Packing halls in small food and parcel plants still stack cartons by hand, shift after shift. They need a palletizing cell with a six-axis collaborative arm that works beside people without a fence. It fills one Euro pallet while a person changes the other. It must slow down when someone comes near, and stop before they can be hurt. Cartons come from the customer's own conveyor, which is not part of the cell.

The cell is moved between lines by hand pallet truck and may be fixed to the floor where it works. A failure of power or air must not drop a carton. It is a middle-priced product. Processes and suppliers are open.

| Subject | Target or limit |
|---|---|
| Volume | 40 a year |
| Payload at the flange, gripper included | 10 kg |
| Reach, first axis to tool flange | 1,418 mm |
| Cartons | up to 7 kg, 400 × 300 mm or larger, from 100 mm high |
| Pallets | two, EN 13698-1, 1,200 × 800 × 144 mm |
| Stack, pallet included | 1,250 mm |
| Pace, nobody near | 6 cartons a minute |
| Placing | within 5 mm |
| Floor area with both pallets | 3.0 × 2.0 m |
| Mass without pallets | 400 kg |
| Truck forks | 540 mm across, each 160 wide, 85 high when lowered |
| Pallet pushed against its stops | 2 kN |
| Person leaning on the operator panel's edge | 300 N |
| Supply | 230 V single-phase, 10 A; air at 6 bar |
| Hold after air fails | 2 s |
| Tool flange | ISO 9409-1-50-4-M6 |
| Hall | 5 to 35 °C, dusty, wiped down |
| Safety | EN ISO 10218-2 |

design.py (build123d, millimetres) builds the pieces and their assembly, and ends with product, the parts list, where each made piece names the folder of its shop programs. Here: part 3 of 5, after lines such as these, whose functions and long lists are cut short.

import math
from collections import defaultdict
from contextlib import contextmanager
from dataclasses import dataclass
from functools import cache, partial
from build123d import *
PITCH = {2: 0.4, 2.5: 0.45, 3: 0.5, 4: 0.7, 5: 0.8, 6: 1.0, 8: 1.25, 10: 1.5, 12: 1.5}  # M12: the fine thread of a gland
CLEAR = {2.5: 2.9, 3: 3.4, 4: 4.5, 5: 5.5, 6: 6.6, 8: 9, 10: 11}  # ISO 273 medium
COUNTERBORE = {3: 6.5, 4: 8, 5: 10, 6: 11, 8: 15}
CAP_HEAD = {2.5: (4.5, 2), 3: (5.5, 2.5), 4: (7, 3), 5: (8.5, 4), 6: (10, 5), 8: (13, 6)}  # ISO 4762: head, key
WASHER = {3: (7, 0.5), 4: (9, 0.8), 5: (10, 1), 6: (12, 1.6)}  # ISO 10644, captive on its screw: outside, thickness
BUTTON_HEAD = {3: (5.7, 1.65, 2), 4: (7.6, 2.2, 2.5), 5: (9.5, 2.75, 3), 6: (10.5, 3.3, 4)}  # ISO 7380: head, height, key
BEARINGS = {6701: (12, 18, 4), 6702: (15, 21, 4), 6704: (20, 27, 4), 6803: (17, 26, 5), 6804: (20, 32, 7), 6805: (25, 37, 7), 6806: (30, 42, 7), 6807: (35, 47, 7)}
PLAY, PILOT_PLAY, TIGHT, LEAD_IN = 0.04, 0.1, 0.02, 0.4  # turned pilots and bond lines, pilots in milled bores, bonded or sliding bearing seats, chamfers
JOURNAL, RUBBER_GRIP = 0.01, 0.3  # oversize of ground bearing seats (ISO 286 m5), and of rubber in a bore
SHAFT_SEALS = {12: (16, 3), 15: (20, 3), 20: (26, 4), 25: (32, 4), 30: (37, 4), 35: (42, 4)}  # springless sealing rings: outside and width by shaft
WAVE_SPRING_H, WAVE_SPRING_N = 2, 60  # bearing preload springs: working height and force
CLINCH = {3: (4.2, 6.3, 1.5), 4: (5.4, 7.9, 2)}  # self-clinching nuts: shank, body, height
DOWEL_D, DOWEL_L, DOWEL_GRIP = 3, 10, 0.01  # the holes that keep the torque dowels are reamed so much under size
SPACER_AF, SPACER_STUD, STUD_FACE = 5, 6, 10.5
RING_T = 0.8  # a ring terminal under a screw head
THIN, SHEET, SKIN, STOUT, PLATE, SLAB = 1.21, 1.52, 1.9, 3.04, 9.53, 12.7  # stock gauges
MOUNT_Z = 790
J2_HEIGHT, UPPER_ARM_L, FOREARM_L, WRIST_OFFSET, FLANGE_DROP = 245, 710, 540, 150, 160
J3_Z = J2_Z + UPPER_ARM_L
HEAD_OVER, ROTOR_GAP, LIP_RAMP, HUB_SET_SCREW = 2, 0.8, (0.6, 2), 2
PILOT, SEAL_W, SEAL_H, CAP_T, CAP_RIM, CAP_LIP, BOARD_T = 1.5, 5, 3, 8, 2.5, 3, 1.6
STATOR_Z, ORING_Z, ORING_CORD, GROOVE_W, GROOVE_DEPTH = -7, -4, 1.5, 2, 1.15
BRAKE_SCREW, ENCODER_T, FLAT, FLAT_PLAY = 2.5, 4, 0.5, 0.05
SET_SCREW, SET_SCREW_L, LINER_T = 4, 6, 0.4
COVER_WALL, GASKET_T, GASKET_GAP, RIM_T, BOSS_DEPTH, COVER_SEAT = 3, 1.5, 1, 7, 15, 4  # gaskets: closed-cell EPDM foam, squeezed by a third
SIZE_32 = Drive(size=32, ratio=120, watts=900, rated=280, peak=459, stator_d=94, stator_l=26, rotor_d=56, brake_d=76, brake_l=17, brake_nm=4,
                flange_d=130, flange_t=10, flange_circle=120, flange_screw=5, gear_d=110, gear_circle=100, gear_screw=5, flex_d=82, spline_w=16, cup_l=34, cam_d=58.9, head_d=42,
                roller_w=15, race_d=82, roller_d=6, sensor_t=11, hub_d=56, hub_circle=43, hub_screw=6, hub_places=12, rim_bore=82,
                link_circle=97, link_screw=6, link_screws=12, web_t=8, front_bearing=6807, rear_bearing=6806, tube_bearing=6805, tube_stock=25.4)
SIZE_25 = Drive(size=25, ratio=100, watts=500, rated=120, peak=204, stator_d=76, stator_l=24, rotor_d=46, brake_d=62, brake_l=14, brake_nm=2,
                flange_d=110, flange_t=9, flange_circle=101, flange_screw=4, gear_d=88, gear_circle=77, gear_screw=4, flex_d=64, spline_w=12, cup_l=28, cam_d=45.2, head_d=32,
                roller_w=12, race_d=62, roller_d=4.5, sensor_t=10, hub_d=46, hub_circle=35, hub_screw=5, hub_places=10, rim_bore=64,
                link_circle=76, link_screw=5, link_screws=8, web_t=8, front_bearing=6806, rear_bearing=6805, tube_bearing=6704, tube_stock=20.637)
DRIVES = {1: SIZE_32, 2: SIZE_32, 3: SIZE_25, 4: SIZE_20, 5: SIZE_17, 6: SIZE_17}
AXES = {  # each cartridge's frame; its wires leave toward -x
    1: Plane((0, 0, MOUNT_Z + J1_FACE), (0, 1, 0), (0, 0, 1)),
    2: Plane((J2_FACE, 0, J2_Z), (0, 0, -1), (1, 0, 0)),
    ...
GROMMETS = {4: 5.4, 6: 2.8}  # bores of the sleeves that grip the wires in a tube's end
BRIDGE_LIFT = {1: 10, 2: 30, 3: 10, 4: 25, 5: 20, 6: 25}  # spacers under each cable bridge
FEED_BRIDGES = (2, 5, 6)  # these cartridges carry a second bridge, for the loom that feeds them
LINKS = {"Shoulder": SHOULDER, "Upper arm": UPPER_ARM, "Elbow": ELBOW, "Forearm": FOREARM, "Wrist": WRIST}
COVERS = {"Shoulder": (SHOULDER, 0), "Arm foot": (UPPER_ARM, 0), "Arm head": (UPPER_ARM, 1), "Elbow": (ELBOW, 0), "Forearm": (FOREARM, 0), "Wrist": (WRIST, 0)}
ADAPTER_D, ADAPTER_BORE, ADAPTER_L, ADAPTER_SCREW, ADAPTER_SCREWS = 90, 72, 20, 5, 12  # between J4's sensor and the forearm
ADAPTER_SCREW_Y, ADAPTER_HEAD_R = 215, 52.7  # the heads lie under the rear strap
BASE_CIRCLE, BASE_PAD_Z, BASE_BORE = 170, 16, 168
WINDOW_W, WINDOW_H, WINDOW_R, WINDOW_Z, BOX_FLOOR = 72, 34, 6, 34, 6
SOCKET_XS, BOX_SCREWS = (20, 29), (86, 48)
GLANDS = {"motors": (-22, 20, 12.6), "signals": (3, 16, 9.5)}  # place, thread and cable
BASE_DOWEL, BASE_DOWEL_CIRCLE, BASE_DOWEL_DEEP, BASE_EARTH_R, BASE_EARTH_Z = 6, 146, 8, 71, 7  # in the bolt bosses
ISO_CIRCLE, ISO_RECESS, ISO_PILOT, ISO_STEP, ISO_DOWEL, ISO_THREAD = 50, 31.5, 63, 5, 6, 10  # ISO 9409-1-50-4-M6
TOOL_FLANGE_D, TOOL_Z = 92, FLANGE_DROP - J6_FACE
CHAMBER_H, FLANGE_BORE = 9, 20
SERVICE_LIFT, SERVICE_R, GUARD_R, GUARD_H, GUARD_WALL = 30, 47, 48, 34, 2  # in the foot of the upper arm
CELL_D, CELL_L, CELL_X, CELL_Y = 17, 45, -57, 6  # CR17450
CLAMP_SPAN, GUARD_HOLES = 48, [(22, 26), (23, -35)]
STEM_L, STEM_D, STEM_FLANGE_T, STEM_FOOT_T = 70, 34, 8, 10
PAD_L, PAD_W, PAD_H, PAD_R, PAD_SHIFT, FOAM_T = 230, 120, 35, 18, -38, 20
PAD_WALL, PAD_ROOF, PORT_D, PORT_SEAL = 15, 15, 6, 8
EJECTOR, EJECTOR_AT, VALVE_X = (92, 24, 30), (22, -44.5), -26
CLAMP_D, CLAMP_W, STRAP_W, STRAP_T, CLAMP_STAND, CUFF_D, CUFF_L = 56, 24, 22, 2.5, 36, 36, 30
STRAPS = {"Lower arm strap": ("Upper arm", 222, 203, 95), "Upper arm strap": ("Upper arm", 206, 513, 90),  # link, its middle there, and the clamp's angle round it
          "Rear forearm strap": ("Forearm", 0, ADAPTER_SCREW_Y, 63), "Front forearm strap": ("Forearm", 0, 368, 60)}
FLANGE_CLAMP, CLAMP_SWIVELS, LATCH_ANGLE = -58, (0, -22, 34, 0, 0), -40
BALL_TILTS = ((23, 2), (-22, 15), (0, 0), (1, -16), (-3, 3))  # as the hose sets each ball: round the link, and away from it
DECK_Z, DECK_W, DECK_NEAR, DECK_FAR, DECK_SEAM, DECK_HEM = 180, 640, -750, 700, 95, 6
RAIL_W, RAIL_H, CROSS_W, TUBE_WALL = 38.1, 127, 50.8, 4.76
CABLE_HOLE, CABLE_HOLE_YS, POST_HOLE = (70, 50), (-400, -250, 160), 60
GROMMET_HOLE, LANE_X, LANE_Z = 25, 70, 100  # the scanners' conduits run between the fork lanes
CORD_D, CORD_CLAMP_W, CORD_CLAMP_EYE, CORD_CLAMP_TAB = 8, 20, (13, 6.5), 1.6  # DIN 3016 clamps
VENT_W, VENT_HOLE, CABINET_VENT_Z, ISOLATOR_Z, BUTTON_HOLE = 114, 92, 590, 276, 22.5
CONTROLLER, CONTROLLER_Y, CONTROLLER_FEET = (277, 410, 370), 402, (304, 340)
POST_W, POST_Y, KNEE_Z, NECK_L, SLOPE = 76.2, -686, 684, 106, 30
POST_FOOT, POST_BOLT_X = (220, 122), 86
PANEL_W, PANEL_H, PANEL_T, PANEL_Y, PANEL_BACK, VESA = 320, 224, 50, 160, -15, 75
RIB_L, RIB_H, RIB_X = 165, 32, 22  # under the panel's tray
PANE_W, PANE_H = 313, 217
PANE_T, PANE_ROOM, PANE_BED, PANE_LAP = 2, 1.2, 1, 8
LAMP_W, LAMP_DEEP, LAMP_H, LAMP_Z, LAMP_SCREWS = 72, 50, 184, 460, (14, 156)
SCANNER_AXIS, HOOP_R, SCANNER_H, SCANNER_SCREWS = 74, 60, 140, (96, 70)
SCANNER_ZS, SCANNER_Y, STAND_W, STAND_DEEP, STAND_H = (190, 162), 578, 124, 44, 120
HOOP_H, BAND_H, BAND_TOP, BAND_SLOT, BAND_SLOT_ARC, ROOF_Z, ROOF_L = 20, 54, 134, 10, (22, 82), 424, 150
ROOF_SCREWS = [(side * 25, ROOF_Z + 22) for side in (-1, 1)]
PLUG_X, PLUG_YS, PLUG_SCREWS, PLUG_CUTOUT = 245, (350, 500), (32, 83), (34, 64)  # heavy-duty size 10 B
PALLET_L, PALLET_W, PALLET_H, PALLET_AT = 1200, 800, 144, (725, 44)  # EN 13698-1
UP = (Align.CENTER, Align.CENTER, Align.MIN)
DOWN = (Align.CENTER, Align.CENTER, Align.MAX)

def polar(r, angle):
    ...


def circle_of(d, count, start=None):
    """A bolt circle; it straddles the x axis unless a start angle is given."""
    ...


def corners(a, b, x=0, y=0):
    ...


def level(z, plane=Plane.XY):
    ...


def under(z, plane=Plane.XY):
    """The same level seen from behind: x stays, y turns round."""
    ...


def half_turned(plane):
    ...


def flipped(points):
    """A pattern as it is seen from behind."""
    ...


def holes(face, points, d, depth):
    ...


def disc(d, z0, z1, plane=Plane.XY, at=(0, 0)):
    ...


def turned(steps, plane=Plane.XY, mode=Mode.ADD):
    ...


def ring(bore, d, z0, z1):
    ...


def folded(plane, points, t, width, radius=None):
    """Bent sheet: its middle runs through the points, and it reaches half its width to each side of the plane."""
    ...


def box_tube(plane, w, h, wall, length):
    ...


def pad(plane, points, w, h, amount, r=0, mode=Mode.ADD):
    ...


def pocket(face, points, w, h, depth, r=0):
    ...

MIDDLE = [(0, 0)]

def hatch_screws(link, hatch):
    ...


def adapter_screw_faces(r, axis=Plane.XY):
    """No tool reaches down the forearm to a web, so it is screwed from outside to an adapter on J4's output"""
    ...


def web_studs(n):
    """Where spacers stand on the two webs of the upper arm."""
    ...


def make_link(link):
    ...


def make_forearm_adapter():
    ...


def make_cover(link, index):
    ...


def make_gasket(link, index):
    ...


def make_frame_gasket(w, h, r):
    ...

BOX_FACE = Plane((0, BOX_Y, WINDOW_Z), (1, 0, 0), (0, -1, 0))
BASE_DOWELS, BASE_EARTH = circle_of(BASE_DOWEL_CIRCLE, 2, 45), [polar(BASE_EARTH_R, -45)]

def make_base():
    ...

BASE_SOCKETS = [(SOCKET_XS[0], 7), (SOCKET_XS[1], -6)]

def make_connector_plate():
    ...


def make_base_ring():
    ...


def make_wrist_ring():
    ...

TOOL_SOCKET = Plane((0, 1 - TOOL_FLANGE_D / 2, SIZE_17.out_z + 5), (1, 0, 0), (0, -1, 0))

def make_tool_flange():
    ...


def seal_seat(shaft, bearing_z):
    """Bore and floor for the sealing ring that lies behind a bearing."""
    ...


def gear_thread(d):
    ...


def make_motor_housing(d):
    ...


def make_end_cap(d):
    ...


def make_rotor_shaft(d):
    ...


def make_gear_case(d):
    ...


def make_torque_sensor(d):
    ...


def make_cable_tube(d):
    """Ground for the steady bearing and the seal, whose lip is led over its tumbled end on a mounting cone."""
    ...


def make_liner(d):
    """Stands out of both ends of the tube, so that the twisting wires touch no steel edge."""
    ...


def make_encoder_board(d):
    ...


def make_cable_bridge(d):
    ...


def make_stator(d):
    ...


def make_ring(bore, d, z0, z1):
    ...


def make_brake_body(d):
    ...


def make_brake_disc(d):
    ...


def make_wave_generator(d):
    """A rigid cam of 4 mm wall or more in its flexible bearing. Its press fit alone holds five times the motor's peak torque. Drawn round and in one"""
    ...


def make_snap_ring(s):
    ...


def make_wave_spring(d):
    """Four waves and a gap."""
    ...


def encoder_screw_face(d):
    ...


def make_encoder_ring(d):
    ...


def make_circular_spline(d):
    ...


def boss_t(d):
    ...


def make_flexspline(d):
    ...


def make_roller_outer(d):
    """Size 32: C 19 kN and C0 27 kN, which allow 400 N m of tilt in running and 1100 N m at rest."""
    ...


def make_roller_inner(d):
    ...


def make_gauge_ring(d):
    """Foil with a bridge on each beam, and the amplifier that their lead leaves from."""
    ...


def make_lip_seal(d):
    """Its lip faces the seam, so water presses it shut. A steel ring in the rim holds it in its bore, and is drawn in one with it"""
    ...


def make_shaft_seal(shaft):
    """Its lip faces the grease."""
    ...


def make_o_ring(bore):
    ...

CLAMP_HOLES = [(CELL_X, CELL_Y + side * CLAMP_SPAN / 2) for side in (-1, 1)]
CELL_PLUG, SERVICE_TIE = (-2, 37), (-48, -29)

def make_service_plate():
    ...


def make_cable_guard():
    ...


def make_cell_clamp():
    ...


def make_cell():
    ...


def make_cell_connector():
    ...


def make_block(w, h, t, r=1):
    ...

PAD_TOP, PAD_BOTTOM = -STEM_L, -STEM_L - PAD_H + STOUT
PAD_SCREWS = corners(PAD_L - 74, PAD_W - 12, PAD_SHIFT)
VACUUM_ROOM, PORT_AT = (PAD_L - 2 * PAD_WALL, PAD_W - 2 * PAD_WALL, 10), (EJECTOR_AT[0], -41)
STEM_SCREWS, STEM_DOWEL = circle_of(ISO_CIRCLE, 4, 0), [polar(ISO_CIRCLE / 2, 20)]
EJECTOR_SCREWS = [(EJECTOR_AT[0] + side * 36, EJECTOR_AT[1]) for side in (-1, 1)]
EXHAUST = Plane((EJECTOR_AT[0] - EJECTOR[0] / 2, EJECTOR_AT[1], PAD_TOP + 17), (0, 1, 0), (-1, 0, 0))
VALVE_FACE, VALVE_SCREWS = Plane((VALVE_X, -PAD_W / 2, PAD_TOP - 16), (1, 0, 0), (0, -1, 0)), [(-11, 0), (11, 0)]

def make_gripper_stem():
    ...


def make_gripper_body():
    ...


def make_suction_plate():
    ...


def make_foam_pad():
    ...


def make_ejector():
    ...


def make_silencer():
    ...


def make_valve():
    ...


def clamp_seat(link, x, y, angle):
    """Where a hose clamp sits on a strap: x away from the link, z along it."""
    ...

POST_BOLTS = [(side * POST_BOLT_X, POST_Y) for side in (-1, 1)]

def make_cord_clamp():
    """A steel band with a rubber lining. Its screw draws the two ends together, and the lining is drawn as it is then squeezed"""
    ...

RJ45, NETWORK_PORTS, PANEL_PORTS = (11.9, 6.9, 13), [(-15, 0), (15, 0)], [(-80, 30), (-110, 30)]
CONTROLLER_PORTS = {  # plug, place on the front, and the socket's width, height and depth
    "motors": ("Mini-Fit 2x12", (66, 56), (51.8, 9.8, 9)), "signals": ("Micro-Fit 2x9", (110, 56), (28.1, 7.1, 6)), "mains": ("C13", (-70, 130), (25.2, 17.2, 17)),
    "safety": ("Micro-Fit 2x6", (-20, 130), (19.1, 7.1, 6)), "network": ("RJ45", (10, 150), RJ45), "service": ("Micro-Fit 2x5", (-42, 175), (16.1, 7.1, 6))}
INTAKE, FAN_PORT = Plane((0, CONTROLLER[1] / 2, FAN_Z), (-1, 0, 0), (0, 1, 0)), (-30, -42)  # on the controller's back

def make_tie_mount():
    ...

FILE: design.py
def make_controller():
    w, length, h = CONTROLLER
    with BuildPart() as unit:
        pad(Plane.XY, MIDDLE, w, length, h, 4)
        pad(Plane.XY, [(0, side * CONTROLLER_FEET[1] / 2) for side in (-1, 1)], CONTROLLER_FEET[0] + 22, 30, 3, 4)
        holes(level(3), corners(*CONTROLLER_FEET), CLEAR[6], 3)
        pocket(level(length / 2, Plane.XZ), [(60, 250 + 12 * k) for k in range(8)], 110, 5, 4)
        pocket(INTAKE, [(0, 10 * k) for k in range(-3, 6)], 100, 7, 4)
        pocket(INTAKE, [FAN_PORT], 4.1, 7.1, 6)
        for _, at, socket in CONTROLLER_PORTS.values():
            pocket(level(length / 2, Plane.XZ), [at], *socket)
        x, z = CONTROLLER_PORTS["mains"][1]
        pad(level(length / 2 - 17, Plane.XZ), [(x - 7, z - 2), (x, z + 2), (x + 7, z - 2)], 2, 4, 15)  # IEC 60320 C14
    return unit.part


def make_plug_base():
    with BuildPart() as base:
        pad(Plane.XY, MIDDLE, 43, 93, 4, 5)
        pad(Plane.XY, MIDDLE, 43, 73, 29, 5)
        pad(level(14), corners(47, 44), 4, 18, 22, 1)  # locking levers
        holes(level(4), corners(*PLUG_SCREWS), CLEAR[4], 4)
    return base.part


def make_plug_hood():
    with BuildPart() as hood:
        pad(level(29), MIDDLE, 42.6, 73, 54, 6)
        chamfer(hood.faces().sort_by(Axis.Z)[-1].edges(), 5)
        turned([(0, 30), (24, 30), (24, 52, 2), (0, 52)], Plane((0, 0, 66), (1, 0, 0), (0, 1, 0)))
    return hood.part


# ================================================================ operator's post and scanners
POST_Z = DECK_Z + PLATE
KNEE = Plane((0, POST_Y, KNEE_Z)).rotated((SLOPE, 0, 0))
DESK = level(NECK_L, KNEE)
LID_SCREWS, LID_LIP, LID_PLAY = [(-25, -9), (25, -9)], 17, 0.2
NECK_HOLE_Z = 34  # for the panel's cables
POST_SIDE, BUTTON_SCREWS, HOLDER_SCREWS = Plane((-POST_W / 2, 0, -POST_Z), (0, 0, 1), (-1, 0, 0)), [(-23, 0), (23, 0)], [(-22, 0), (-42, 0)]  # the post's left side; x is up
SIDE_PARTS = {"mode": (620, 0), "release": (555, 0), "holder": (470, 14), "gland": (270, 14)}
GRIP_D, GRIP_L, GRIP_OFF, GRIP_GLAND = 36, 100, 28, (12, 5)
SCANNER_HOLES, SCANNER_LEAD = corners(*SCANNER_SCREWS, 0, SCANNER_H / 2), [(0, SCANNER_H / 2)]
EAR_L, STAND_SCREWS = 30, [(0, -25), (0, 25)]
STAND_CHEEKS = [Plane((EAR_L / 2 - STAND_DEEP, side * STAND_W / 2, DECK_Z - SCANNER_ZS[1] + STAND_H / 2), (1, 0, 0), (0, side, 0)) for side in (-1, 1)]


def post_side(name, post=Location()):
    return Plane(post * POST_SIDE.location * Pos(*SIDE_PARTS[name]))


def make_post():
    with BuildPart() as tube:
        box_tube(Plane.XY, POST_W, POST_W, TUBE_WALL, KNEE_Z - POST_Z + 20)
        split(bisect_by=level(KNEE_Z - POST_Z).rotated((SLOPE / 2, 0, 0)), keep=Keep.BOTTOM)
        front = Plane((0, -POST_W / 2, -POST_Z), (1, 0, 0), (0, -1, 0))
        holes(front, [(0, LAMP_Z + z) for z in LAMP_SCREWS] + ROOF_SCREWS, 4, TUBE_WALL)
        holes(front, [(0, LAMP_Z + LAMP_H / 2), (0, SCANNER_ZS[0] + SCANNER_H / 2)], 16, TUBE_WALL)  # cable ways
        for name in ("mode", "release"):
            holes(post_side(name), BUTTON_SCREWS, 4, TUBE_WALL)
            holes(post_side(name), MIDDLE, 16, TUBE_WALL)
        holes(post_side("holder"), HOLDER_SCREWS, 4, TUBE_WALL)
        holes(post_side("gland"), MIDDLE, GRIP_GLAND[0], TUBE_WALL)
    return tube.part


def make_side_button(key=False):
    with BuildPart() as button:
        turned([(0, 0), (56, 0), (56, 4, 1), (34, 4), (32, 14), (26, 14), (26, 13), (0, 13)])
        holes(level(4), BUTTON_SCREWS, CLEAR[4], 4)
        if key:
            pad(level(13), MIDDLE, 20, 3, 22, 1)
    return button.part


def make_enabling_grip():
    with BuildPart() as grip:
        turned([(0, -GRIP_L), (14, -GRIP_L), (GRIP_D, 15 - GRIP_L), (GRIP_D, 0), (GRIP_D + 8, 0), (GRIP_D + 8, 30, 5), (0, 30)])
        pad(level(GRIP_D / 2 - 4, Plane.YZ), [(0, -45)], 16, 50, 9, 5)  # the three-position paddle
    return grip.part


def make_grip_holder():
    with BuildPart() as holder:
        pad(Plane.XY, [(-25, 0)], 50, 26, 4, 2)
        pad(Plane.XY, [(-6, 0)], 12, 20, GRIP_OFF / 2)
        add(disc(GRIP_D + 6, -12, 0, Plane.YZ, (0, GRIP_OFF)))
        holes(Plane.YZ, [(0, GRIP_OFF)], GRIP_D, 12)
        pocket(Plane.YZ, [(0, GRIP_OFF + GRIP_D / 2)], GRIP_D - 1.2, GRIP_D, 12)
        holes(level(4), HOLDER_SCREWS, CLEAR[4], 4)
    return holder.part


def make_post_neck():
    with BuildPart() as tube:
        box_tube(level(-20), POST_W, POST_W, TUBE_WALL, NECK_L + 20)
        split(bisect_by=Plane.XY.rotated((-SLOPE / 2, 0, 0)))
        holes(level(POST_W / 2, Plane.YZ), [(y, NECK_L + z) for y, z in LID_SCREWS], 4, POST_W)
        holes(level(-POST_W / 2 + TUBE_WALL, Plane.XZ), [(0, NECK_HOLE_Z)], GROMMET_HOLE, TUBE_WALL)
    return tube.part


def make_post_foot():
    with BuildPart() as plate:
        pad(Plane.XY, MIDDLE, *POST_FOOT, PLATE, 3)
        holes(level(PLATE), [(x, 0) for x, _ in POST_BOLTS], CLEAR[10], PLATE)
        holes(level(PLATE), MIDDLE, POST_HOLE, PLATE)
    return plate.part

def make_post_lid():
    x, top = (POST_W + SKIN) / 2 + LID_PLAY, SKIN * 1.5
    with BuildPart() as lid:
        folded(Plane.XZ, [(-x, -LID_LIP), (-x, top), (x, top), (x, -LID_LIP)], SKIN, POST_W)
        holes(level(2 * SKIN), MIDDLE, BUTTON_HOLE, SKIN)
        holes(level(POST_W, Plane.YZ), LID_SCREWS, CLEAR[4], 2 * POST_W)
    return lid.part


def make_panel_tray():
    y, z = (POST_W + STOUT) / 2, PANEL_BACK - STOUT / 2
    with BuildPart() as tray:
        folded(Plane.YZ, [(y, z - 36), (y, z), (PANEL_Y + 55, z)], STOUT, 100, 4)
        holes(level(PANEL_BACK), corners(VESA, VESA, 0, PANEL_Y), CLEAR[4], STOUT)  # VESA 75
    return tray.part


def make_tray_rib():
    y, z = POST_W / 2 + STOUT, PANEL_BACK - STOUT
    with BuildPart() as rib:
        with BuildSketch(Plane.YZ):
            Polygon((y, z - 6), (y, z - RIB_H), (y + RIB_L, z - 6), (y + RIB_L, z), (y + 6, z), align=None)
        extrude(amount=STOUT / 2, both=True)
    return rib.part


def make_panel_back():
    with BuildPart() as back:
        pad(Plane.XY, MIDDLE, PANEL_W - 24, PANEL_H - 24, PANEL_T - 26, 8)
        chamfer(back.faces().sort_by(Axis.Z)[0].edges(), 5)
        holes(under(0), corners(VESA, VESA), 4, 9)
        pocket(under(0), PANEL_PORTS[:1], 7.1, 7.1, 6)
        pocket(under(0), PANEL_PORTS[1:], *RJ45)
    return back.part


def make_panel_frame():
    with BuildPart() as frame:
        pad(Plane.XY, MIDDLE, PANEL_W, PANEL_H, 10, 6)
        pocket(level(10), MIDDLE, PANE_W + 2 * PANE_ROOM, PANE_H + 2 * PANE_ROOM, PANE_T + PANE_BED, 4)
    return frame.part


def make_panel_gasket():
    with BuildPart() as gasket:
        pad(Plane.XY, MIDDLE, PANE_W, PANE_H, PANE_BED, 3)
        pocket(level(PANE_BED), MIDDLE, PANE_W - 2 * PANE_LAP, PANE_H - 2 * PANE_LAP, PANE_BED, 2)
    return gasket.part


def make_signal_light():
    with BuildPart() as lamp:
        with BuildSketch():
            with Locations((0, LAMP_W / 2 - LAMP_DEEP)):
                Circle(LAMP_W / 2)
                Rectangle(LAMP_W, LAMP_W, align=(Align.CENTER, Align.MIN))
            Rectangle(2 * LAMP_W, 2 * LAMP_W, align=(Align.CENTER, Align.MIN), mode=Mode.SUBTRACT)
        extrude(amount=LAMP_H)
        fillet([e for e in lamp.edges().group_by(Axis.Z)[-1] if e.center().Y < -1], 18)
        for z in (46, 78, 110):  # three ribbed lenses
            with Locations((0, LAMP_W / 2 - LAMP_DEEP, z)), PolarLocations(LAMP_W / 2, 11, 195, 165):
                Box(3, 5, 22, align=UP, mode=Mode.SUBTRACT)
        front = level(LAMP_DEEP, Plane.XZ)
        holes(front, [(0, z) for z in LAMP_SCREWS], CLEAR[4], LAMP_DEEP)
        holes(front, [(0, z) for z in LAMP_SCREWS], COUNTERBORE[4], LAMP_DEEP - 8)
    return lamp.part


def make_scanner_body():
    with BuildPart() as body:
        pad(level(18), [(STOUT + 11, 0)], 22, 110, SCANNER_H - 22, 3)
        with BuildSketch(level(SCANNER_H - 12)):
            with Locations((SCANNER_AXIS, 0)):
                Circle(36)
                Rectangle(SCANNER_AXIS - 12, 72, align=(Align.MAX, Align.CENTER))
        extrude(amount=20)
        chamfer(body.faces().sort_by(Axis.Z)[-1].edges(), 3)
        holes(level(STOUT + 12, Plane.YZ), SCANNER_HOLES, 5, 12)
    return body.part


def make_scanner_head():
    with BuildPart() as head:
        turned([(0, 8), (92, 8, 2), (92, 18, 1), (66, 20), (90, 62), (98, 62), (98, SCANNER_H - 12, 3), (0, SCANNER_H - 12)])
        turned(ring(96, 98, 96, 98), mode=Mode.SUBTRACT)  # the housing's seam
    return head.part


def make_scanner_plate():
    with BuildPart() as plate:
        pad(Plane.YZ, SCANNER_LEAD, 2 * HOOP_R + 6, SCANNER_H, STOUT, 1)
        holes(level(STOUT, Plane.YZ), SCANNER_HOLES, CLEAR[5], STOUT)
        holes(level(STOUT, Plane.YZ), SCANNER_LEAD, 24, STOUT)
    return plate.part


def make_scanner_hoop(h, slot):
    with BuildPart() as hoop:
        with BuildSketch():
            for r, mode in ((HOOP_R, Mode.ADD), (HOOP_R - STOUT, Mode.SUBTRACT)):
                SlotCenterPoint((0, 0), (SCANNER_AXIS, 0), 2 * r, mode=mode)
            with Locations((STOUT, 0)):
                Rectangle(200, 200, align=(Align.MAX, Align.CENTER), mode=Mode.SUBTRACT)
        extrude(amount=h)
        first, last = BAND_SLOT_ARC
        for start in (first, -last) if slot else ():
            with BuildSketch(Plane((SCANNER_AXIS, 0, h / 2), polar(1, start), polar(1, start - 90))):
                with Locations((HOOP_R, 0)):
                    Rectangle(4 * STOUT, slot)
            revolve(axis=Axis((SCANNER_AXIS, 0, 0), (0, 0, 1)), revolution_arc=last - first, mode=Mode.SUBTRACT)
    return hoop.part


def make_scanner_roof():
    with BuildPart() as roof:
        folded(Plane.XZ, [(STOUT / 2, ROOF_Z + 34), (STOUT / 2, ROOF_Z), (STOUT / 2 + polar(ROOF_L, -SLOPE)[0], ROOF_Z + polar(ROOF_L, -SLOPE)[1])], STOUT, 2 * (HOOP_R - STOUT), 4)
        slope = Plane((STOUT / 2, 0, ROOF_Z)).rotated((0, SLOPE, 0))
        pocket(level(STOUT, slope), [(ROOF_L - 56, 0)], 88, 2 * HOOP_R - 36, 2 * STOUT, 10)
        pocket(level(STOUT, Plane.YZ), [(0, ROOF_Z + 34)], 36, 30, STOUT, 5)
        holes(level(STOUT, Plane.YZ), ROOF_SCREWS, CLEAR[4], STOUT)
    return roof.part


def make_roof_cheek():
    low = SCANNER_ZS[0] + BAND_TOP + 0.5  # under a knock it stands on the band

    def slope(x, drop=0):
        return x, ROOF_Z + 2 - drop - x * math.tan(math.radians(SLOPE))

    with BuildPart() as cheek:
        with BuildSketch(Plane.XZ) as outline:
            Polygon((7, low), (128, low), slope(128), slope(7), align=None)
            Polygon((22, low + 20), (104, low + 20), slope(22, 18), align=None, mode=Mode.SUBTRACT)
            fillet(outline.vertices(), 4)
        extrude(amount=STOUT / 2, both=True)
    return cheek.part


def make_scanner_stand():
    y = (STAND_W - STOUT) / 2
    with BuildPart() as stand:
        folded(level(DECK_Z - SCANNER_ZS[1] + STAND_H / 2), [(-STAND_DEEP, -y), (-STOUT / 2, -y), (-STOUT / 2, y), (-STAND_DEEP, y)], STOUT, STAND_H, 4)
        holes(Plane.YZ, SCANNER_HOLES, CLEAR[5], STOUT)
        holes(Plane.YZ, SCANNER_LEAD, 24, STOUT)
        for cheek in STAND_CHEEKS:
            holes(cheek, STAND_SCREWS, CLEAR[6], STOUT)  # their play levels the scan
    return stand.part


def make_stand_ear():
    with BuildPart() as ear:
        pad(Plane.XY, MIDDLE, EAR_L, STAND_H, TUBE_WALL)
        holes(level(TUBE_WALL), STAND_SCREWS, 5, TUBE_WALL)
    return ear.part


def make_pallet():
    with BuildPart() as pallet:
        edge, end = (PALLET_W - 100) / 2, (PALLET_L - 145) / 2
        for x, w in ((-edge, 100), (0, 145), (edge, 100)):
            pad(Plane.XY, [(x, 0)], w, PALLET_L, 22)
            pad(level(22), [(x, y) for y in (-end, 0, end)], w, 145, 78)
        pad(level(100), [(0, y) for y in (-end, 0, end)], PALLET_W, 145, 22)
        for k in range(-2, 3):
            pad(level(122), [(k * (PALLET_W - 145) / 4, 0)], 100 if k % 2 else 145, PALLET_L, 22)
    return pallet.part


# ================================================================ standard parts
def hexagon(z, af, amount, mode=Mode.ADD):
    with BuildSketch(level(z)) as sketch:
        RegularPolygon(af / 2, 6, major_radius=False)
    extrude(sketch.sketch, amount, mode=mode)


def make_screw(standard, d, length):
    shank = [(0, -length), (d, -length, d / 12), (d, 0)]
    with BuildPart() as screw:
        if standard == "ISO4762":
            head, key = CAP_HEAD[d]
            turned([*shank, (head, 0), (head, d, d / 10), (0, d)])
            hexagon(d, key, -0.55 * d, Mode.SUBTRACT)
        elif standard == "ISO7380":
            head, h, key = BUTTON_HEAD[d]
            turned([*shank, (head, 0), (head, 0.15 * h), (0.8 * head, 0.6 * h), (0.45 * head, h), (0, h)])
            hexagon(h, key, -0.6 * h, Mode.SUBTRACT)
        elif standard == "ISO10642":
            turned([*shank[:2], (d, -0.62 * d), (2.24 * d, 0), (0, 0)])
            hexagon(0, BUTTON_HEAD[d][2], -0.4 * d, Mode.SUBTRACT)
        elif standard == "TAPPING":
            turned([*shank, (2 * d, 0), (2 * d, 0.7 * d, 0.3 * d), (0, 0.7 * d)])
            for w, h in ((d, 0.8), (0.8, d)):
                pocket(level(0.7 * d), MIDDLE, w, h, 1.5)
        else:
            turned([*shank, (0, 0)])
            hexagon(0, 1.6 * d, 0.64 * d)
    return screw.part


def make_washer_screw(d, length):
    outside, t = WASHER[d]
    head, key = CAP_HEAD[d]
    with BuildPart() as screw:
        turned([(0, t - length), (d, t - length, d / 12), (d, 0), (outside, 0), (outside, t), (head, t), (head, t + d, d / 10), (0, t + d)])
        hexagon(t + d, key, -0.55 * d, Mode.SUBTRACT)
    return screw.part


def make_bearing_ring(number, outer):
    bore, d, w = BEARINGS[number]
    seat, mid = d if outer else bore, bore + 0.32 * (d - bore) + 0.1 * outer
    with BuildPart() as race:
        turned([(seat, 0, 0.2), (mid, 0, 0.2), (mid, w / 3), (mid + w / 3, w / 2), (mid, 2 * w / 3), (mid, w, 0.2), (seat, w, 0.2)])
    return race.part


def make_nut(d, af, h):
    with BuildPart() as nut:
        hexagon(0, af, h)
        holes(level(h), MIDDLE, d, h)
    return nut.part


def make_dowel(d, length):
    with BuildPart() as pin:
        turned([(0, 0), (d + 0.01, 0, 0.3), (d + 0.01, length, 0.3), (0, length)])
    return pin.part


def make_pin(d, z0, z1):
    with BuildPart() as pin:
        turned([(0, z0), (d, z0, 0.4), (d, z1, 0.4), (0, z1)])
    return pin.part


def make_bush(bore, d, length, rim, t):
    """Its rim lies on z = 0, and its shank goes down into a hole."""
    with BuildPart() as bush:
        turned([(bore, -length), (d, -length), (d, 0), (rim, 0), (rim, t, 0.3), (bore, t)])
    return bush.part


def make_spacer(length):
    with BuildPart() as spacer:
        hexagon(0, SPACER_AF, length)
        Cylinder(1.5, SPACER_STUD, align=DOWN)
        holes(level(length), MIDDLE, 3, SPACER_STUD)
    return spacer.part


def make_gland(thread, cable):
    with BuildPart() as gland:
        turned([(0, -8), (thread, -8), (thread, 8), (thread + 2, 8), (thread + 2, 25, 3), (0, 25)])
        hexagon(0, thread + 3, 4)
        hexagon(8, thread + 3, 10)
        holes(level(25), MIDDLE, cable, 33)
    return gland.part


def make_m8_socket():
    with BuildPart() as socket:
        turned([(0, -6), (8, -6, 0.4), (8, 0), (9.8, 0), (9.8, 3), (8, 3), (8, 10, 0.4), (5.5, 10), (5.5, 4), (0, 4)])
    return socket.part


# ================================================================ parts list, places and order of assembly
STANDARDS = {"ISO4762": "Cap screw", "ISO7380": "Button screw", "ISO10642": "Countersunk screw", "ISO4017": "Hex bolt", "TAPPING": "Tapping screw"}
WHITE, GREEN, CABINET_GREY, YELLOW, RED, BLACK = "#f1f0ec", "#55b61e", "#d3d6cb", "#f4d40c", "#c8201c", "#17181a"
STAINLESS = dict(material="stainless steel 304", finish="stainless steel")
RUBBER = dict(material="rubber EPDM", finish="black rubber")
BODIES = ["cell", "shoulder", "upper arm", "elbow", "forearm", "wrist", "tool"]
CARRIER = {1: "cell", 2: "shoulder", 3: "elbow", 4: "elbow", 5: "forearm", 6: "wrist"}
OUTPUT = {1: "shoulder", 2: "upper arm", 3: "upper arm", 4: "forearm", 5: "wrist", 6: "tool"}
pieces, makers, places, joins, order = {}, {}, defaultdict(list), [], [[]]
bodies = {name: [] for name in BODIES + [f"J{n} rotor" for n in DRIVES]}
joint_parts, mounts = defaultdict(dict), {}


def made(name, maker, *sizes, folder=None, **words):
    pieces.setdefault(name, dict(folder=folder or name.lower().replace(" ", "_"), **words))
    makers.setdefault(name, cache(partial(maker, *sizes)))
    return name


def bought(name, what, maker, *sizes, **words):
    pieces.setdefault(name, dict(bought=what, **words))
    makers.setdefault(name, cache(partial(maker, *sizes)))
    return name


def threads(face, points, d, depth, male=False, pitch=None):
    return [{"male": male, "d": d, "pitch": pitch or PITCH[d], "from": face.from_local_coords((*p, 0)), "to": face.from_local_coords((*p, -depth))} for p in points]


def copies(piece, body, *planes):
    names = [f"{piece}-{len(places[piece]) + k + 1}" for k in range(len(planes))]
    places[piece] += [p.location if isinstance(p, Plane) else p for p in planes]
    bodies[body] += names
    return names


def step(names, way=None, travel=0):
    """way: where the copies come from, or a list of moves from their place outward."""
    order[-1].append({"put": names, **({"path": way} if isinstance(way, list) else {"from": Vector(way), "travel": travel} if way else {})})
    return names


def put(piece, body, plane, way=None, travel=60, **join):
    """One copy, in a step of its own; join names how it is fixed, and to which copies."""
    name, = step(copies(piece, body, plane), way, travel)
    joins.extend([name, other, kind] for kind, others in join.items() for other in ([others] if isinstance(others, str) else others))
    return name


def spots(face, points):
    return [face.location * Pos(*p) for p in points]


def screws(standard, d, length, body, face, points, travel=0):
    """On arm and gripper, each goes in with medium threadlocker."""
    size = f"{'' if standard == 'TAPPING' else 'M'}{d}x{length}"
    piece = bought(f"{STANDARDS[standard]} {size}", f"{standard} {size}{' 12.9' * (standard == 'ISO4762')}", make_screw, standard, d, length)
    return step(copies(piece, body, *spots(face, points)), face.z_dir, travel or length + 2)


def bolts(length, face, points):
    washer = bought("Washer M10", "ISO7089 M10", make_ring, 10.5, 20, 0, 2)
    for at in points:
        put(washer, "cell", spots(face, [at])[0], face.z_dir, 10)
        screws("ISO4017", 10, length, "cell", level(2, face), [at])


def spacers(length, body, face, points):
    piece = bought(f"Spacer M3x{length}", f"hex spacer M3 x {length}, male and female", make_spacer, length, material="steel", finish="zinc steel", grams=round(0.16 * length, 1),
                   threads=threads(Plane.XY, MIDDLE, 3, SPACER_STUD, True) + threads(level(length), MIDDLE, 3, SPACER_STUD))
    return step(copies(piece, body, *spots(face, points)), face.z_dir, 10)


def dowel(body, face, points, into, d=DOWEL_D, deep=6, length=DOWEL_L, hardened=False):
    words = dict(material="steel", finish="steel", grams=steel_grams(0, d, length)) if hardened else {}
    piece = bought(f"Dowel {d}x{length}", f"{'hardened dowel pin ISO 8734' if hardened else 'ISO2338'} {d}x{length}", make_dowel, d, length, **words)
    for at in spots(level(-deep, face), points):
        put(piece, body, at, face.z_dir, length + 2, press=into)


def shaft_seal(shaft, bearing_z, axis, body, into):
    size = "x".join(map(str, (shaft, *SHAFT_SEALS[shaft])))
    seal = bought(f"Shaft seal {size}", f"rotary lip seal {size}, FKM", make_shaft_seal, shaft, material="rubber", finish="black rubber", grams=round(shaft / 10))
    put(seal, body, level(seal_seat(shaft, bearing_z)[1], axis), axis.z_dir, 20, press=into)


def clinch_nuts(d, body, face, t, points, sheet):
    """Pressed into the back of a sheet."""
    shank, rim, h = CLINCH[d]
    nuts = copies(bought(f"Clinch nut M{d}", f"CLINCH M{d}", make_bush, d, shank, 0.9, rim, h), body, *spots(under(-t, face), flipped(points)))
    joins.extend([nut, sheet, "press"] for nut in step(nuts, -face.z_dir, 10))


def stick_mount(name, plane, on):
    mount = bought("Tie mount", "adhesive cable tie mount 19 x 19", make_tie_mount, material="PA6", finish="black plastic", grams=1)
    mounts[name] = put(mount, "cell", plane, plane.z_dir, 15, glue=on), plane


def cord_clamp(name, face, length):
    clamp = bought("Cord clamp", f"rubber-lined cable clamp DIN 3016, {CORD_D} x {CORD_CLAMP_W}", make_cord_clamp, material="steel", finish="blackened steel", grams=11)
    mounts[name] = put(clamp, "cell", face, face.z_dir, 15), face
    screws("ISO7380", 5, length, "cell", level(CORD_CLAMP_TAB, face), MIDDLE)


@contextmanager
def group(name, way, travel):
    order.append([])
    yield
    steps = order.pop()
    order[-1].append({"group": name, "steps": steps})
    step([f"@{name}"], way, travel)


def ball_bearing(number, plane, way, inner, outer):
    """Sealed on both sides (2RS) and greased for life. inner, outer: the body of that ring and, unless it slides, the copy it sits on and the join."""
    rings = [*copies(bought(f"Bearing {number} inner ring", f"BEARING {number}", make_bearing_ring, number, False), inner[0], plane),
             *copies(bought(f"Bearing {number} outer ring", f"BEARING {number}", make_bearing_ring, number, True), outer[0], plane)]
    step(rings, way, 90)
    joins.extend([name, *seat[1:]] for name, seat in zip(rings, (inner, outer)) if seat[1:])
    return rings


def snap_ring(name, s, body, axis, on):
    what = f"circlip for shafts, snap ring SW {s.seat}" if s.side > 0 else f"circlip for bores, snap ring SB {s.seat}"
    clip = bought(name, what, make_snap_ring, s, material="spring steel", finish="blackened steel", grams=round(math.pi * s.seat * s.section[0] * s.section[1] * 0.00785, 1))
    put(clip, body, (level if s.way > 0 else under)(s.z, axis), axis.z_dir * s.way, 10 if s.way > 0 else 30, snap=on)


def stock_length(most):
    return max(length for length in (6, 8, 10, 12, 14, 16, 20, 22, 25, 30, 35, 40, 45, 50) if length <= most)


def steel_grams(bore, d, length, fill=1.0):
    return round(math.pi / 4 * (d * d - bore * bore) * length * fill * 0.00785)


def board_back(n):
    """The open face of a cartridge's board; x points to its own cable bridge."""
    return half_turned(under(DRIVES[n].board_z - BOARD_T, AXES[n]))


def build_cartridge(n):
    """The rear bearing locates the rotor: each of its rings lies between a shoulder and a snap ring. The front bearing slides in the housing against a wave spring.
    Stator, magnets and brake hub are bonded with retaining compound, the hub with a grade that a puller parts. Two shaft seals keep the gear's grease from motor and brake.
    The output bearing and the hollow gear set are made to order. The cartridge leaves the bench with its own loom threaded and plugged."""
    d, axis, fixed, rotor, output, parts = DRIVES[n], AXES[n], CARRIER[n], f"J{n} rotor", OUTPUT[n], joint_parts[n]
    front, back, s = axis.z_dir, -axis.z_dir, d.size
    steel = dict(material="steel", finish="steel")
    motor, gear = f"frameless servo motor {d.stator_d} mm 200 V {d.watts} W", f"strain wave reducer set size {s}, {d.ratio}:1, with a rigid cam bored {d.head_d}"
    brake = f"spring-applied brake 24 V {d.brake_nm} N m, backlash-free, its disc on a diaphragm"
    roller = f"crossed roller bearing {d.tube_d + 4} x {d.gear_d} x {d.roller_w}, {d.roller_d} mm rollers on {d.race_d}, sealed"
    with group(f"J{n} cartridge", front, 130):
        housing = put(made(f"Motor housing {s}", make_motor_housing, d, material="steel C45", finish="blackened steel"), fixed, axis)
        parts["stator"] = put(bought(f"Stator {s}", motor, make_stator, d, material="steel", finish="copper", grams=steel_grams(d.rotor_d, d.stator_d, d.stator_l, 0.85)), fixed, axis, back, glue=housing)
        grub = bought(f"Set screw M{SET_SCREW}x{SET_SCREW_L}", f"ISO4026 M{SET_SCREW}x{SET_SCREW_L}", make_pin, SET_SCREW, -SET_SCREW_L, 0)
        top = Plane(axis.location * level(SET_SCREW_L - (d.motor_d - d.stator_d + PLAY) / 2, d.earth_face).location)
        put(grub, fixed, top, top.z_dir, 12)  # bears on a bared spot of the earthed stack, and so earths the housing
        shaft_seal(BEARINGS[d.front_bearing][0], d.spring_z, axis, fixed, housing)
        spring = f"wave spring washer for a {BEARINGS[d.front_bearing][1]} bore, {WAVE_SPRING_N} N at {WAVE_SPRING_H} mm"
        put(bought(f"Wave spring {s}", spring, make_wave_spring, d, material="spring steel", finish="blackened steel", grams=round(s / 32, 1), flexible=True), fixed, level(d.spring_z, axis), front, 20)
        with group(f"J{n} shaft", front, 100):
            shaft = put(made(f"Rotor shaft {s}", make_rotor_shaft, d, material="alloy steel 42CrMo4", finish="steel"), rotor, axis)
            ball_bearing(d.front_bearing, level(d.front_z, axis), back, (rotor, shaft, "press"), (fixed,))
            cam = bought(f"Wave generator {s}", gear, make_wave_generator, d, **steel, grams=steel_grams(d.head_d, d.flex_d, d.spline_w - 2, 0.7))
            parts["wave"] = put(cam, rotor, axis, front, 30, press=shaft)  # on the bare shaft, so that no ball takes the press's force
            snap_ring(f"Snap ring {s}", d.head_snap, rotor, axis, shaft)
            shaft_seal(d.tube_d, d.steady_z, axis, rotor, shaft)
            ball_bearing(d.tube_bearing, level(d.steady_z, axis), front, (output,), (rotor, shaft, "glue"))
        parts["rotor"] = put(bought(f"Magnet rotor {s}", motor, make_ring, d.rotor_bore, d.rotor_d, STATOR_Z - d.stator_l + 2, STATOR_Z, **steel,
                                    grams=steel_grams(d.rotor_bore, d.rotor_d, d.stator_l - 2)), rotor, axis, back, 80, glue=shaft)
        with group(f"J{n} end cap", back, 60):  # pressed on by its inner ring, with the shaft's head on the anvil
            cap = put(made(f"End cap {s}", make_end_cap, d, material="aluminium 6061-T6", finish="aluminium"), fixed, axis)
            ball_bearing(d.rear_bearing, level(d.rear_z, axis), front, (rotor, shaft, "press"), (fixed, cap, "glue"))
            snap_ring(f"Bore snap ring {s}", d.cap_snap, fixed, axis, cap)
        snap_ring(f"Tail snap ring {s}", d.tail_snap, rotor, axis, shaft)
        spacers(round(d.back_z - CAP_RIM - d.board_z), fixed, under(d.back_z - CAP_RIM, axis), d.cap_holes)
        parts["brake"], hub = step([*copies(bought(f"Brake {s}", brake, make_brake_body, d, material="steel", finish="zinc steel", grams=steel_grams(d.tail_d + 6, d.brake_d, d.brake_l, 0.8)), fixed, axis),
                                    *copies(bought(f"Brake disc {s}", brake, make_brake_disc, d, **steel, grams=steel_grams(d.tail_d, d.brake_d - 11, 2)), rotor, axis)], back, 50)
        joins.append([hub, shaft, "glue"])
        screws("ISO4762", BRAKE_SCREW, stock_length(d.brake_l + 4), fixed, under(d.brake_z + 3, axis), flipped(d.brake_holes))
        put(bought(f"Encoder ring {s}", f"two-pole encoder magnet on a steel hub, {d.tail_d - 1} mm bore", make_encoder_ring, d, material="steel", finish="blackened steel",
                   grams=steel_grams(d.tail_d, d.tail_d + 8, ENCODER_T), threads=threads(encoder_screw_face(d), MIDDLE, HUB_SET_SCREW, 4.5)), rotor, axis, back, 30)
        top = Plane(axis.location * level(-(1 + PLAY) / 2, encoder_screw_face(d)).location)
        put(bought(f"Set screw M{HUB_SET_SCREW}x4", f"ISO4026 M{HUB_SET_SCREW}x4", make_pin, HUB_SET_SCREW, -4, 0), rotor, top, top.z_dir, 6)
        parts["board"] = put(made(f"Encoder board {s}", make_encoder_board, d, material="FR4", finish="green plastic"), fixed, level(-BOARD_T, board_back(n)), back, 30)
        if n not in FEED_BRIDGES:
            screws("ISO4762", 3, 6, fixed, board_back(n), d.cap_holes[2:])
        parts["bridge"] = build_bridge(d, fixed, board_back(n), BRIDGE_LIFT[n])
        parts["flexspline"], parts["spline"] = step([
            *copies(bought(f"Flexspline {s}", gear, make_flexspline, d, **steel, grams=steel_grams(d.tube_d, d.hub_d, boss_t(d), 1.2), threads=threads(level(d.roller_z), d.hub_holes, d.hub_screw, boss_t(d))), output, axis),
            *copies(bought(f"Circular spline {s}", gear, make_circular_spline, d, **steel, grams=steel_grams(d.flex_d, d.gear_d, d.spline_w, 0.93)), fixed, axis)], front, 50)
        put(made(f"Gear case {s}", make_gear_case, d, material="steel C45", finish="blackened steel"), fixed, axis, front)
        step([*copies(bought(f"Output bearing {s} outer ring", roller, make_roller_outer, d, **steel, grams=steel_grams(d.flex_d, d.gear_d, d.roller_w, 0.93)), fixed, axis),
              *copies(bought(f"Output bearing {s} inner ring", roller, make_roller_inner, d, **steel, grams=steel_grams(d.tube_d + 4, d.flex_d, d.roller_w, 0.9)), output, axis)], front, 40)
        grip = d.cup_l + d.roller_w - d.gear_screw - 0.5
        screws("ISO4762", d.gear_screw, stock_length(grip + gear_thread(d) - 2 * PITCH[d.gear_screw]), fixed, level(d.flange_t + grip, axis), d.gear_holes)
        length = stock_length(d.sensor_t + d.roller_w + boss_t(d) - 1)
        with group(f"J{n} sensor", front, 30):  # its dowels are pressed in on an anvil, so that no force goes through the output bearing
            sensor = put(made(f"Torque sensor {s}", make_torque_sensor, d, material="alloy steel 42CrMo4", finish="steel"), output, axis)
            dowel(output, under(d.sensor_z, axis), flipped(d.hub_dowels), sensor, d.hub_screw, d.sensor_t, length, hardened=True)  # they back up the screws' grip
            dowel(output, level(d.out_z, axis), d.link_dowel, sensor)
        screws("ISO4762", d.hub_screw, length, output, level(d.out_z, axis), d.hub_holes)
        parts["gauges"] = put(bought(f"Gauge ring {s}", "strain gauge bridges with two-channel amplifier 5 V, outputs 0 to 2.5 V", make_gauge_ring, d, material="polyimide", finish="#c87a1e plastic", grams=2), output, axis, front, 20, glue=sensor)
        tube = put(made(f"Cable tube {s}", make_cable_tube, d, **STAINLESS), output, axis, front, 150, glue=sensor)  # slides in its bearing
        way = d.tube_bore - 2 * LINER_T
        liner = bought(f"Tube liner {s}", f"nylon sleeve {d.tube_bore:.1f} x {LINER_T}", make_liner, d, material="PA12", finish="white plastic", grams=round(d.tube_bore / 6))
        parts["liner"] = put(liner, output, axis, front, 150, glue=tube)
        if n in FEED_BRIDGES:
            parts["feed bridge"] = build_bridge(d, fixed, half_turned(board_back(n)), BRIDGE_LIFT[n])
        if n in GROMMETS:
            sleeve = bought(f"Grommet {s}", f"split rubber grommet {GROMMETS[n]} x {way:.1f}", make_ring, GROMMETS[n], way + RUBBER_GRIP, d.out_z - 8, d.out_z - 2,
                            material="rubber NBR", finish="black rubber", grams=1)
            parts["grommet"] = put(sleeve, output, axis, front, 20, press=parts["liner"])  # closed round the threaded wires, then pushed in
        dowel(fixed, under(0, axis), d.flange_dowel, housing)
        put(bought(f"O-ring {s}", f"ORING {d.motor_d - 2 * GROOVE_DEPTH:g}x{ORING_CORD}", make_o_ring, d.motor_d - 2 * GROOVE_DEPTH), fixed, level(ORING_Z, axis), back, 110)
    screws("ISO4762", d.flange_screw, stock_length(d.land_z + 2 * d.flange_screw + 2 * (d.flange_screw < 5)), fixed, level(d.land_z, axis), d.flange_holes, d.out_z + 25)


def build_bridge(d, body, face, lift, screwed=slice(2)):
    spacers(lift, body, face, d.cap_holes[:2])
    bridge = put(made(f"Cable bridge {d.size}", make_cable_bridge, d, **STAINLESS), body, level(lift, face), face.z_dir, 15)
    screws("ISO4762", 3, 6, body, level(lift + SHEET, face), d.cap_holes[screwed])
    return bridge


def fit_seal(n, link):
    """No DIN 3760 section fits under the skin, so a seal shop turns these from rubber billet, without a mould."""
    d = DRIVES[n]
    seal = bought(f"Lip seal {d.size}", f"rotary lip seal {d.flange_d} x {d.flange_d + 2 * SEAL_H} x {SEAL_W} NBR, lathe-cut to size, steel-stiffened", make_lip_seal, d, material="rubber NBR", finish="black rubber", grams=round(d.flange_d / 20))
    put(seal, OUTPUT[n], AXES[n], -AXES[n].z_dir, 20, press=link)


def screw_to_output(n):
    """On a cast web, captive washers keep the pressure that the peak torque needs under 85 MPa."""
    d = DRIVES[n]
    size, length, seat = d.link_screw, stock_length(d.web_t + d.sensor_t - 1.5), level(d.out_z + d.web_t, AXES[n])
    if any(n in link.webs for link in LINKS.values()):
        piece = bought(f"Washer screw M{size}x{length}", f"socket cap screw M{size} x {length} 10.9 with captive hardened washer", make_washer_screw, size, length, material="steel",
                       finish="blackened steel", grams=steel_grams(0, size, length + 3 * size), threads=threads(Plane.XY, MIDDLE, size, length - WASHER[size][1], True))
        step(copies(piece, OUTPUT[n], *spots(seat, d.link_holes)), seat.z_dir, 170)
    else:
        screws("ISO4762", size, length, OUTPUT[n], seat, d.link_holes, 40)


def casting(name):
    """Links and base go out to a heat treater for T6 between casting and milling; the shop has no furnace for it. Their screw seats hold even as cast."""
    return put(made(name, make_link, LINKS[name], material="aluminium A356", finish=f"{WHITE} paint"), name.lower(), LINKS[name].frame)


SERVICE = level(SIZE_32.out_z + SIZE_32.web_t + SERVICE_LIFT + SHEET, AXES[2])
HEAD_WEB = Plane(level(SIZE_25.out_z + SIZE_25.web_t, AXES[3]).origin, (0, 0, 1), AXES[3].z_dir)
ARM_EARTH = Plane(spots(level(SERVICE_LIFT + SHEET + BRIDGE_LIFT[3], half_turned(HEAD_WEB)), SIZE_25.cap_holes)[0])  # the upper arm has no motor to earth it
BOX_FRONT = Plane(BOX_FACE.origin + Vector(0, 0, MOUNT_Z), BOX_FACE.x_dir, BOX_FACE.z_dir)
TOOL = Plane((WRIST_OFFSET, FOREARM_L, J3_Z - FLANGE_DROP))
X, Y, Z = Vector(1, 0, 0), Vector(0, 1, 0), Vector(0, 0, 1)


def m8_socket(name, back):
    return bought(name, f"M8 panel socket, 4 pins, with sealing ring and {back}", make_m8_socket, material="brass", finish="chrome", grams=6, threads=threads(Plane.XY, MIDDLE, 8, 6, True, 1))


def hatch_face(link, index=0):
    return Plane(link.frame.location * link.hatches[index].plane.location)


def mount_arm():
    """The arm is built on the bench, with the base's foot open; each loom is plugged to the one before through the open hatch. The two cables are plugged in through the window, and the plate shuts on them."""
    dowel("cell", level(MOUNT_Z), BASE_DOWELS, "Column top-1", BASE_DOWEL, 9, 16)
    with group("arm", Z, 30):
        build_arm()
    for at in circle_of(BASE_CIRCLE, 4):
        screws("ISO4762", 8, 30, "cell", level(MOUNT_Z + BASE_PAD_Z), [at])
    outside, nickel = level(STOUT, BOX_FRONT), dict(material="brass", finish="chrome")
    put(made("Connector gasket", make_frame_gasket, WINDOW_W, WINDOW_H, WINDOW_R, material="foam", finish="black rubber"), "cell", level(-GASKET_GAP, BOX_FRONT), -Y, 20)
    with group("connector plate", -Y, 40):
        put(made("Connector plate", make_connector_plate, material="mild steel S235", finish=f"{BLACK} paint"), "cell", BOX_FRONT)
        for x, thread, cable in GLANDS.values():  # each gland takes its cable's screen, and its nut bites through the paint
            put(bought(f"Cable gland M{thread}", f"EMC cable gland M{thread} x 1.5, nickel-plated", make_gland, thread, cable, **nickel, grams=2 * thread,
                       threads=threads(Plane.XY, MIDDLE, thread, 8, True, 1.5)), "cell", spots(outside, [(x, 0)])[0], -Y, 20)
            put(bought(f"Gland nut M{thread}", f"toothed gland lock nut M{thread} x 1.5", make_nut, thread, thread + 3, 4, **nickel, grams=thread / 4,
                       threads=threads(level(4), MIDDLE, thread, 4, pitch=1.5)), "cell", spots(under(0, BOX_FRONT), [(x, 0)])[0], Y, 15)
        step(copies(m8_socket("M8 socket", "solder cups"), "cell", *spots(outside, BASE_SOCKETS)), -Y, 15)
    screws("ISO4762", 4, 10, "cell", outside, corners(*BOX_SCREWS))

def build_arm():
    """Flange sealant closes the base's foot and the seats of each cartridge and of the tool flange, round their screw holes, and lies under the heads of the forearm's
    radial screws. It is not drawn"""
    put(made("Base", make_base, material="aluminium A356", finish=f"{BLACK} paint"), "cell", level(MOUNT_Z))
    build_cartridge(1)
    screws("ISO4762", 4, 8, "cell", under(MOUNT_Z + BASE_EARTH_Z - RING_T), flipped(BASE_EARTH))
    with group("shoulder", Z, 120):
        fit_seal(1, casting("Shoulder"))
        put(made("Base ring", make_base_ring, material="PA12", finish=f"{GREEN} paint"), "shoulder", AXES[1], -Z, 30, glue="Shoulder-1")
    screw_to_output(1)
    build_cartridge(2)
    with group("upper arm", X, 100):
        fit_seal(2, casting("Upper arm"))
        fit_seal(3, "Upper arm-1")
    screw_to_output(2)
    with group("elbow", -X, 90):
        casting("Elbow")
        build_cartridge(3)
        build_cartridge(4)
    screw_to_output(3)
    joint_parts[3]["head bridge"] = build_bridge(SIZE_25, "upper arm", HEAD_WEB, SERVICE_LIFT)
    joint_parts[3]["feed bridge"] = build_bridge(SIZE_25, "upper arm", half_turned(HEAD_WEB), SERVICE_LIFT, slice(1, 2))
    joint_parts[3]["earth post"], = spacers(BRIDGE_LIFT[3], "upper arm", level(-BRIDGE_LIFT[3], ARM_EARTH), MIDDLE)
    put(made("Forearm adapter", make_forearm_adapter, material="aluminium 6061-T6", finish="aluminium"), "forearm", AXES[4], Y, 20)
    screw_to_output(4)
    with group("forearm", Y, 90):
        fit_seal(4, casting("Forearm"))
    for face in adapter_screw_faces(ADAPTER_HEAD_R, AXES[4]):
        screws("ISO10642", ADAPTER_SCREW, 16, "forearm", face, MIDDLE)
    build_cartridge(5)
    with group("wrist", X, 70):
        fit_seal(5, casting("Wrist"))
        put(made("Wrist ring", make_wrist_ring, material="PA12", finish=f"{GREEN} paint"), "wrist", AXES[6], -Z, 30, glue="Wrist-1")
    screw_to_output(5)
    build_cartridge(6)
    with group("tool flange", -Z, 70):
        fit_seal(6, put(made("Tool flange", make_tool_flange, material="aluminium 7075-T6", finish="black anodised"), "tool", AXES[6]))
        put(m8_socket("Tool socket", "flying leads"), "tool", AXES[6].location * TOOL_SOCKET.location, -AXES[6].y_dir, 15)
    screw_to_output(6)

    spacers(SERVICE_LIFT, "upper arm", level(-SERVICE_LIFT - SHEET, SERVICE), web_studs(2))
    with group("service plate", X, 90):
        plate = put(made("Service plate", make_service_plate, material="galvanised steel DX51D", finish="zinc steel"), "upper arm", level(-SHEET, SERVICE))
        clinch_nuts(3, "upper arm", SERVICE, SHEET, CLAMP_HOLES + GUARD_HOLES, plate)
    screws("ISO4762", 3, 6, "upper arm", SERVICE, web_studs(2))
    screws("ISO4762", 3, 6, "upper arm", level(RING_T, ARM_EARTH), MIDDLE)
    put(bought("Cell connector", "junction block with three JST PH 2 sockets", make_cell_connector, material="PA6", finish="black plastic", grams=5), "upper arm", spots(SERVICE, [CELL_PLUG])[0], X, glue=plate)
    under_rim = [X * 19, Z * -22, X * 70]
    cell = bought("Backup cell", "lithium cell CR17450 3 V with PTC fuse, blocking diode and leads", make_cell, material="steel", finish="#0d5a3c plastic", grams=23)
    step(copies(cell, "upper arm", *spots(level(CELL_D / 2, SERVICE), [(CELL_X, CELL_Y + side * (CELL_D / 2 + 0.4)) for side in (-1, 1)])), under_rim)
    with group("cell clamp", under_rim, 0):
        seat = Plane(spots(SERVICE, [(CELL_X, CELL_Y)])[0])
        clamp = put(made("Cell clamp", make_cell_clamp, material="galvanised steel DX51D", finish="zinc steel"), "upper arm", seat)
        put(bought("Cell pad", f"adhesive foam pad 16 x 30 x {GASKET_T}", make_block, 16, 30, GASKET_T, material="foam", finish="black rubber", grams=0.2),
            "upper arm", under(CELL_D + GASKET_GAP, seat), -X, 25, glue=clamp)
    screws("ISO4762", 3, 6, "upper arm", level(THIN, SERVICE), CLAMP_HOLES)
    put(made("Cable guard", make_cable_guard, material="PA12", finish="black plastic"), "upper arm", SERVICE, X, 70)
    screws("ISO4762", 3, 6, "upper arm", level(2.5, SERVICE), GUARD_HOLES)

    cap = bought("Sealing cap", f"rubber blanking plug for a {FLANGE_BORE} mm hole", make_bush, 0, FLANGE_BORE + 4 * RUBBER_GRIP, 2.5, 26, 1.5, material="rubber NBR", finish="black rubber", grams=2)
    put(cap, "tool", level(TOOL_Z - ISO_STEP, AXES[6]), -Z, 15, press="Tool flange-1")
    for name, (link, index) in COVERS.items():
        hatch, body = link.hatches[index], next(key.lower() for key in LINKS if LINKS[key] is link)
        rim = hatch_face(link, index)
        if hatch.earth:
            screws("ISO4762", 3, 6, body, level(RING_T, rim), [hatch.earth])
        put(made(f"{name} gasket", make_gasket, link, index, material="foam", finish="black rubber"), body, rim, rim.z_dir, 50)
        put(made(f"{name} cover", make_cover, link, index, material="PA12", finish=f"{WHITE} paint"), body, link.frame, rim.z_dir, 70)
        screws("ISO4762", hatch.screw, COVER_SEAT + 2 * hatch.screw, body, level(COVER_SEAT, rim), hatch_screws(link, hatch))


def build_gripper():
    """The stem goes on the flange first. The body is screwed to it from inside the vacuum room, which the suction plate then shuts."""
    with group("stem", -Z, 20):
        stem = put(made("Gripper stem", make_gripper_stem, material="aluminium 6061-T6", finish="aluminium"), "tool", TOOL)
        dowel("tool", TOOL, [(-ISO_CIRCLE / 2, 0)], stem, ISO_DOWEL)
    screws("ISO4762", 6, 16, "tool", under(-STEM_FLANGE_T, TOOL), circle_of(ISO_CIRCLE, 4), STEM_L + 20)
    with group("gripper", -Z, 50):
        body = put(made("Gripper body", make_gripper_body, material="aluminium 6061-T6", finish="black anodised"), "tool", TOOL)
        dowel("tool", level(PAD_TOP, TOOL), STEM_DOWEL, body)
        put(bought("Port O-ring", f"ORING {PORT_SEAL}x{ORING_CORD}", make_o_ring, PORT_SEAL), "tool", spots(level(PAD_TOP - GROOVE_DEPTH / 2, TOOL), [PORT_AT])[0], Z, 10)
        pump = "vacuum ejector 3 to 6 bar with non-return valve in its suction port, silencer and vacuum switch"
        put(bought("Ejector", pump, make_ejector, material="aluminium", finish="#2c7a3f paint", grams=150, threads=threads(EXHAUST, MIDDLE, 16, 5, pitch=1)), "tool", TOOL, Z, 40)
        screws("ISO4762", 4, 30, "tool", level(PAD_TOP + EJECTOR[2] - 6, TOOL), EJECTOR_SCREWS)
        put(bought("Silencer", pump, make_silencer, material="PA6", finish="black plastic", grams=30, threads=threads(Plane.XY, MIDDLE, 16, 4, True, 1)), "tool", TOOL.location * EXHAUST.location, -X, 20)
        side, valve = Plane(TOOL.location * VALVE_FACE.location), "double 3/2 solenoid valve 24 V 2 W: suction normally open, blow-off normally closed"
        put(bought("Air valve", valve, make_valve, material="aluminium", finish="aluminium", grams=120), "tool", side, -Y, 20)
        screws("ISO4762", 3, 20, "tool", level(15, side), VALVE_SCREWS)
    roof = under(PAD_TOP - PAD_ROOF, TOOL)
    step(copies(bought("Sealing washer", "bonded sealing washer M5", make_ring, 5.2, 9, 0, 1, material="steel", finish="zinc steel", grams=0.3), "tool", *spots(roof, STEM_SCREWS)), -Z, 25)
    screws("ISO4762", 5, 25, "tool", level(1, roof), STEM_SCREWS, 50)
    put(made("Vacuum gasket", make_frame_gasket, *VACUUM_ROOM, material="foam", finish="black rubber"), "tool", spots(under(PAD_BOTTOM + GASKET_GAP, TOOL), [(PAD_SHIFT, 0)])[0], -Z, 20)
    plate = put(made("Suction plate", make_suction_plate, material="aluminium 5052-H32", finish="black anodised"), "tool", level(PAD_BOTTOM - STOUT, TOOL), -Z, 20)
    screws("ISO10642", 4, 12, "tool", under(PAD_BOTTOM - STOUT, TOOL), PAD_SCREWS)
    put(made("Foam pad", make_foam_pad, material="foam", finish="black rubber"), "tool", level(PAD_BOTTOM - STOUT - FOAM_T, TOOL), -Z, 20, glue=plate)


@cache
def hose_seats():
    flange = Plane(TOOL.origin + Vector(*polar(TOOL_FLANGE_D / 2 + STRAP_T, FLANGE_CLAMP), ISO_STEP + 12 + STRAP_W / 2), polar(1, FLANGE_CLAMP), -Z)
    seats = [clamp_seat(LINKS[link], *place) for link, *place in STRAPS.values()] + [flange]
    return [Plane(seat.location * Rot(swivel, 0, 0)) for seat, swivel in zip(seats, CLAMP_SWIVELS)]


def hose_balls():
    """Their z runs along the hose."""
    return [Plane(seat.location * Pos(CLAMP_STAND) * Rot(*tilt, 0)) for seat, tilt in zip(hose_seats(), BALL_TILTS)]
